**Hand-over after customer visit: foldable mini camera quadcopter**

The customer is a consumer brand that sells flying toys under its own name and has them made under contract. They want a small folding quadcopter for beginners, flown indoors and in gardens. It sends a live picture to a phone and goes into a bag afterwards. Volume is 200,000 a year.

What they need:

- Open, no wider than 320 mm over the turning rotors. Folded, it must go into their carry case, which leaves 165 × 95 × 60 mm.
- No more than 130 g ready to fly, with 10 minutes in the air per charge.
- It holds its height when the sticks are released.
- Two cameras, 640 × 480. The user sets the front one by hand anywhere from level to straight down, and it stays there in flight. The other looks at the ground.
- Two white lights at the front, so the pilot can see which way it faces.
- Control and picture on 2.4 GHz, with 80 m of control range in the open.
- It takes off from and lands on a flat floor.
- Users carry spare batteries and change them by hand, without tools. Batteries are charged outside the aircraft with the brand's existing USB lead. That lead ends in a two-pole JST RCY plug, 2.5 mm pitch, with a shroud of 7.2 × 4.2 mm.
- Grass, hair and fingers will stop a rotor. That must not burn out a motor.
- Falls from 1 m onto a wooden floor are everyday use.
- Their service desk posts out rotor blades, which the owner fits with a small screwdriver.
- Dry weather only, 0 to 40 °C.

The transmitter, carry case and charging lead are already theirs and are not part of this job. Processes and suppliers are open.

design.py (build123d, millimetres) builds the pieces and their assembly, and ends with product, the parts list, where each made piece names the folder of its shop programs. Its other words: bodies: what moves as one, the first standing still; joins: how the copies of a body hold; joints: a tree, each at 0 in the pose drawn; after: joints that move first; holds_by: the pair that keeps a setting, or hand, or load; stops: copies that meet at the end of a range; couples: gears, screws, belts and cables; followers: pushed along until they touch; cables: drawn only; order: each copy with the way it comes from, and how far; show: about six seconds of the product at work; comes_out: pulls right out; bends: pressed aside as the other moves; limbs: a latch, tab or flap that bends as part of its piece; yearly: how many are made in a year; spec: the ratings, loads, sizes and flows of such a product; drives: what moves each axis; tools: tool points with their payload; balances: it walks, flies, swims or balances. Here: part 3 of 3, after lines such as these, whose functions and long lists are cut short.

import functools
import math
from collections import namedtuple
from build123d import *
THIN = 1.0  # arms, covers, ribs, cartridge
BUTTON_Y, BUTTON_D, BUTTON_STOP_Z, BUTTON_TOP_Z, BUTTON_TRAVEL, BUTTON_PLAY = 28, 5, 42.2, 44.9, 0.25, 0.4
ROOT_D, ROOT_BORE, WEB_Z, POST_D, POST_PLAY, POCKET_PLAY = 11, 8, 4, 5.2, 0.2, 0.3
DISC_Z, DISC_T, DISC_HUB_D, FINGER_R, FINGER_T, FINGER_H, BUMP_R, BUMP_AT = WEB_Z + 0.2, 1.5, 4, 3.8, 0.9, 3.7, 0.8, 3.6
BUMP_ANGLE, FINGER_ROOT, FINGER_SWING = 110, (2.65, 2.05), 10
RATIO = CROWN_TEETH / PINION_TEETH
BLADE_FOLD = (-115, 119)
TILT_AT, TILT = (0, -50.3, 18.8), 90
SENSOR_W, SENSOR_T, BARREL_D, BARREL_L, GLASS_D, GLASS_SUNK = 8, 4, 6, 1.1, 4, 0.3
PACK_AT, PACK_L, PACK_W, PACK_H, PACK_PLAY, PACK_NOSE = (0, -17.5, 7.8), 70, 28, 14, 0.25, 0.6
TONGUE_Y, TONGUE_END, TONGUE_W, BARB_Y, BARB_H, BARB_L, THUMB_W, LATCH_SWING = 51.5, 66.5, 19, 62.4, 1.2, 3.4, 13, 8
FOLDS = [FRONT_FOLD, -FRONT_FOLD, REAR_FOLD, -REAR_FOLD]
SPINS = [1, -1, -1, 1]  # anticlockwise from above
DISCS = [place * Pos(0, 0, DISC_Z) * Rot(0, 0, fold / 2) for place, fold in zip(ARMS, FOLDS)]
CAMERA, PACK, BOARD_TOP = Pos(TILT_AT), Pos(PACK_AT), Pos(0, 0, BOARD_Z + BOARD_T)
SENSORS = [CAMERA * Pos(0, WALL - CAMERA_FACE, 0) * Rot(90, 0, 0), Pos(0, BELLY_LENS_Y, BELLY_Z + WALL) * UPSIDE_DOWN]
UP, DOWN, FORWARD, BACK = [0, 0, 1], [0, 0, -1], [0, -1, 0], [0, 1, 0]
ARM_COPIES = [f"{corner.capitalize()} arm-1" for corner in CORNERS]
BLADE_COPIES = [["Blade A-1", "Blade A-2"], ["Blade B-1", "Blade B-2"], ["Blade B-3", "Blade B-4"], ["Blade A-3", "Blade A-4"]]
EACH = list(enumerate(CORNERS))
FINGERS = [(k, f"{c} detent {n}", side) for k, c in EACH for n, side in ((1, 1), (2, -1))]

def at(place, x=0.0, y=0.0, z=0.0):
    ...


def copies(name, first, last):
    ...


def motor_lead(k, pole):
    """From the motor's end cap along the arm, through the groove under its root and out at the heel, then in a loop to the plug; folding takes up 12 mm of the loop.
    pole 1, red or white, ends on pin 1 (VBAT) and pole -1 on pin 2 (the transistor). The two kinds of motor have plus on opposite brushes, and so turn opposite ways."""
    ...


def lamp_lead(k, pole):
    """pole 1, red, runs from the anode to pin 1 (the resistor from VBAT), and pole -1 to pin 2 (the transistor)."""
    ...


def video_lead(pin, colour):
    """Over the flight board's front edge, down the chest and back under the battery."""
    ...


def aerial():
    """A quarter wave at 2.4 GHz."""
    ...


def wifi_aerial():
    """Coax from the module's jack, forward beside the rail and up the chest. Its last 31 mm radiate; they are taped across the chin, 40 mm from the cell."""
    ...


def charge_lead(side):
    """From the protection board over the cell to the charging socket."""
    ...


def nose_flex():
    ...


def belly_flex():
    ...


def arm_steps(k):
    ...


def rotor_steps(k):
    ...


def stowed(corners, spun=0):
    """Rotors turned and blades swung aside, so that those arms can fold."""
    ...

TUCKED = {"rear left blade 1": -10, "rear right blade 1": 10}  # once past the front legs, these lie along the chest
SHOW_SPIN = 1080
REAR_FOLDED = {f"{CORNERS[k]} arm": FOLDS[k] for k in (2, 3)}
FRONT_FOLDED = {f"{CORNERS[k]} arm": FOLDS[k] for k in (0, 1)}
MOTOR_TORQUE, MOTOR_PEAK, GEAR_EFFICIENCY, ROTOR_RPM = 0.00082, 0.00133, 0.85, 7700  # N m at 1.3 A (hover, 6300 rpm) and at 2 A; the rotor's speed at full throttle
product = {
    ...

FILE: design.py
    "limbs": [
        {"name": "latch", "of": "Battery tray-1", "box": [[-TONGUE_W / 2 - 0.4, TONGUE_Y, -3], [TONGUE_W / 2 + 0.4, TONGUE_END + 0.4, THIN + 0.1]],
         "at": at(PACK, 0, TONGUE_Y, THIN / 2), "axis": [1, 0, 0], "range": [0, LATCH_SWING]},
        *({"name": name, "of": f"Hinge disc-{k + 1}", "box": [[-FINGER_R, min(side * FINGER_ROOT[1], side * ROOT_D / 2), -0.1], [FINGER_R, max(side * FINGER_ROOT[1], side * ROOT_D / 2), FINGER_H + 0.1]],
           "at": at(DISCS[k], FINGER_ROOT[0], side * FINGER_ROOT[1], FINGER_H / 2), "axis": [0, 0, side], "range": [0, FINGER_SWING]} for k, name, side in FINGERS),
    ],
    "followers": [{"joint": name, "between": [name, ARM_COPIES[k]], "toward": -1} for k, name, _ in FINGERS],
    "stops": [
        *({"joint": f"{c} arm", "at": end, "between": [ARM_COPIES[k], "Lower shell-1"]} for k, c in EACH for end in (0, FOLDS[k])),
        *({"joint": f"{c} blade {n + 1}", "at": SPINS[k] * end, "between": [BLADE_COPIES[k][n], f"{plate}-{k + 1}"]}
          for k, c in EACH for n in (0, 1) for end, plate in zip(BLADE_FOLD, ("Hub", "Hub cap"))),
        {"joint": "camera tilt", "at": 0, "between": ["Camera front-1", "Camera yoke-1"]}, {"joint": "camera tilt", "at": TILT, "between": ["Camera back-1", "Camera yoke-1"]},
        {"joint": "battery", "at": 0, "between": ["Battery tray-1", "Lower shell-1"]},
        *({"joint": "button", "at": end, "between": ["Switch plunger-1", "Switch-1"]} for end in (0, BUTTON_TRAVEL)),
    ],
    "bends": [[copy, "Cell board-1"] for copy in copies("Battery contact", 1, 2)],
    "couples": [{"follows": f"{c} motor", "drive": f"{c} rotor", "ratio": -RATIO, "between": [f"Pinion-{k + 1}", f"Crown gear-{k + 1}"]} for k, c in EACH],
    "drives": [{"joint": f"{c} rotor", "by": [f"Motor can-{k + 1}", f"Motor shaft-{k + 1}"], "rated": round(MOTOR_TORQUE * RATIO * GEAR_EFFICIENCY, 4),
                "peak": round(MOTOR_PEAK * RATIO * GEAR_EFFICIENCY, 4), "speed": ROTOR_RPM * 6, "brake": False} for k, c in EACH],
    "tools": [{"on": "Camera lens-1", "at": at(SENSORS[0], z=BARREL_L), "payload_kg": 0}],
    "balances": True,  # it flies; set down, it rests under 2 degrees nose down on its legs and on the feet under its tail
    # Rails: VBAT, 3.7 V and 9 A at peak, from the cell through its protection board and the two spring contacts to the flight board;
    #   3.0 V, 60 mA, from the flight board's regulator, for controller, inertial sensor, barometer, radio and current amplifiers, which all sit on that board.
    #   The amplifiers have no sleep mode and take it through Q8, which is off with the video board while the controller sleeps.
    # Motors 1 to 4: VBAT, 1.3 A in hover and 2 A at full throttle, low-side transistors Q1 to Q4 with flywheel diodes, sockets J1 to J4, two leads through each arm's root.
    #   A blocked winding (0.53 ohm) would draw 7 A: the controller reads each motor's shunt, R16 to R19, through the amplifiers U6 to U9 (1 V an ampere),
    #   holds it to 2 A from the start on, and cuts all four after 0.3 s of stall.
    # Headlights: VBAT, 15 mA each, transistor Q5, sockets J5 and J6 of the smaller ZH series. Power button: SW1, an input of the controller, which sleeps when off.
    # Video board: VBAT, 0.7 A at peak, switched by Q6 and Q7, and one data line, from socket J7. A boost converter and a regulator hold 3.3 V, 0.5 A, down to 2.7 V of VBAT.
    #   Both cameras reach it by their flex cables, and its aerial by a coax lead.
    # Charging: the cartridge is taken out, and the set's USB lead, which holds the charger and ends in a red JST RCY plug, goes into its side. The firmware cuts the motors; there is no stop circuit.
    "cables": [
        *(motor_lead(k, pole) for k, _ in EACH for pole in (1, -1)), *(lamp_lead(k, pole) for k in (0, 1) for pole in (1, -1)),
        *(video_lead(pin, colour) for pin, colour in enumerate(("red", "black", "yellow"))), nose_flex(), belly_flex(), aerial(), wifi_aerial(), charge_lead(1), charge_lead(-1),
    ],

    "order": [
        *(step for k, _ in EACH for step in arm_steps(k)),
        {"group": "lens half", "steps": [{"put": ["Camera front-1"]}, {"put": ["Camera module-1", "Camera lens-1"], "from": BACK, "travel": 12}]},
        {"group": "camera", "steps": [{"put": ["Camera yoke-1"]}, *({"put": [f"Friction ring-{n}"], "path": [[-side * 4, 0, 0], [0, 0, -14]]} for n, side in ((1, 1), (2, -1))),
                                      {"put": ["@lens half"], "from": FORWARD, "travel": 12}, {"put": ["Camera back-1"], "from": BACK, "travel": 14},
                                      {"put": copies("Camera screw", 1, 2), "from": BACK, "travel": 14}]},
        {"group": "flight board", "steps": [
            {"put": ["Flight board-1"]}, {"put": [*copies("Socket", 1, 4), *copies("Lamp socket", 1, 2), "Video socket-1"], "from": UP, "travel": 5}, {"put": ["Switch-1", "Switch plunger-1"], "from": UP, "travel": 5},
            {"put": ["Contact block-1"], "from": DOWN, "travel": 5}, {"put": copies("Battery contact", 1, 2), "from": DOWN, "travel": 8},
            {"put": ["Power button-1"], "from": UP, "travel": 6}, {"put": ["Barometer ring-1"], "from": UP, "travel": 10}, {"put": ["Barometer foam-1"], "from": UP, "travel": 10}]},
        *({"group": f"{side.lower()} lamp", "steps": [{"put": [f"{side} bezel-1"]}, {"put": [f"LED-{n}"], "from": BACK, "travel": 8}]} for n, side in ((1, "Left"), (2, "Right"))),
        {"group": "lid", "steps": [{"put": ["Battery lid-1"]}, {"put": ["Charging socket-1"], "from": DOWN, "travel": 8}]},
        {"group": "battery", "steps": [{"put": ["Battery tray-1"]}, {"put": ["Cell-1", "Cell board-1"], "from": UP, "travel": 15}, {"put": ["@lid"], "from": UP, "travel": 12}]},
        {"put": ["Lower shell-1"]},
        {"put": ["@camera"], "from": DOWN, "travel": 38}, {"put": copies("Yoke screw", 1, 2), "from": UP, "travel": 10},
        {"put": ["Camera module-2", "Camera lens-2"], "from": UP, "travel": 40}, {"put": ["Video board-1"], "from": UP, "travel": 40},
        *({"put": [f"@arm {n}"], "from": UP, "travel": 30} for n in (3, 4, 1, 2)), {"put": copies("Hinge disc", 1, 4), "from": UP, "travel": 12},
        {"put": ["@flight board"], "from": UP, "travel": 30}, {"put": copies("Board screw", 1, 4), "from": UP, "travel": 16},
        {"put": ["@left lamp"], "from": FORWARD, "travel": 20}, {"put": ["@right lamp"], "from": FORWARD, "travel": 20},
        {"put": [*copies("Plug", 1, 4), *copies("Lamp plug", 1, 2), "Video plug-1"], "from": UP, "travel": 12},
        {"put": ["Upper shell-1"], "from": UP, "travel": 35}, {"put": [*copies("Shell screw", 1, 3), *copies("Pivot screw", 1, 4)], "from": DOWN, "travel": 20},
        *(step for k, _ in EACH for step in rotor_steps(k)),
        {"put": ["@battery"], "from": BACK, "travel": PACK_L + 5},
    ],
    "show": [
        {"light": True, "seconds": 0.2},
        {"move": {**{f"{c} rotor": SHOW_SPIN * SPINS[k] for k, c in EACH}, "camera tilt": TILT}, "seconds": 2.2, "steady": True},
        {"move": {**stowed(range(4), SHOW_SPIN), "camera tilt": 0}, "seconds": 0.7},
        {"move": REAR_FOLDED, "seconds": 0.7}, {"move": TUCKED, "seconds": 0.3}, {"move": FRONT_FOLDED, "seconds": 0.7},
        {"move": dict.fromkeys(FRONT_FOLDED, 0), "seconds": 0.4}, {"move": {name: stowed((2, 3))[name] for name in TUCKED}, "seconds": 0.2},
        {"move": dict.fromkeys(REAR_FOLDED, 0), "seconds": 0.4},
        {"move": {**dict.fromkeys(stowed(range(4)), 0), **{f"{c} rotor": (SHOW_SPIN + 360) * SPINS[k] for k, c in EACH}}, "seconds": 0.6},
    ],
    "spec": {"grams": 101, "volts": 3.7, "watts": 19, "run_hours": 0.17},
}
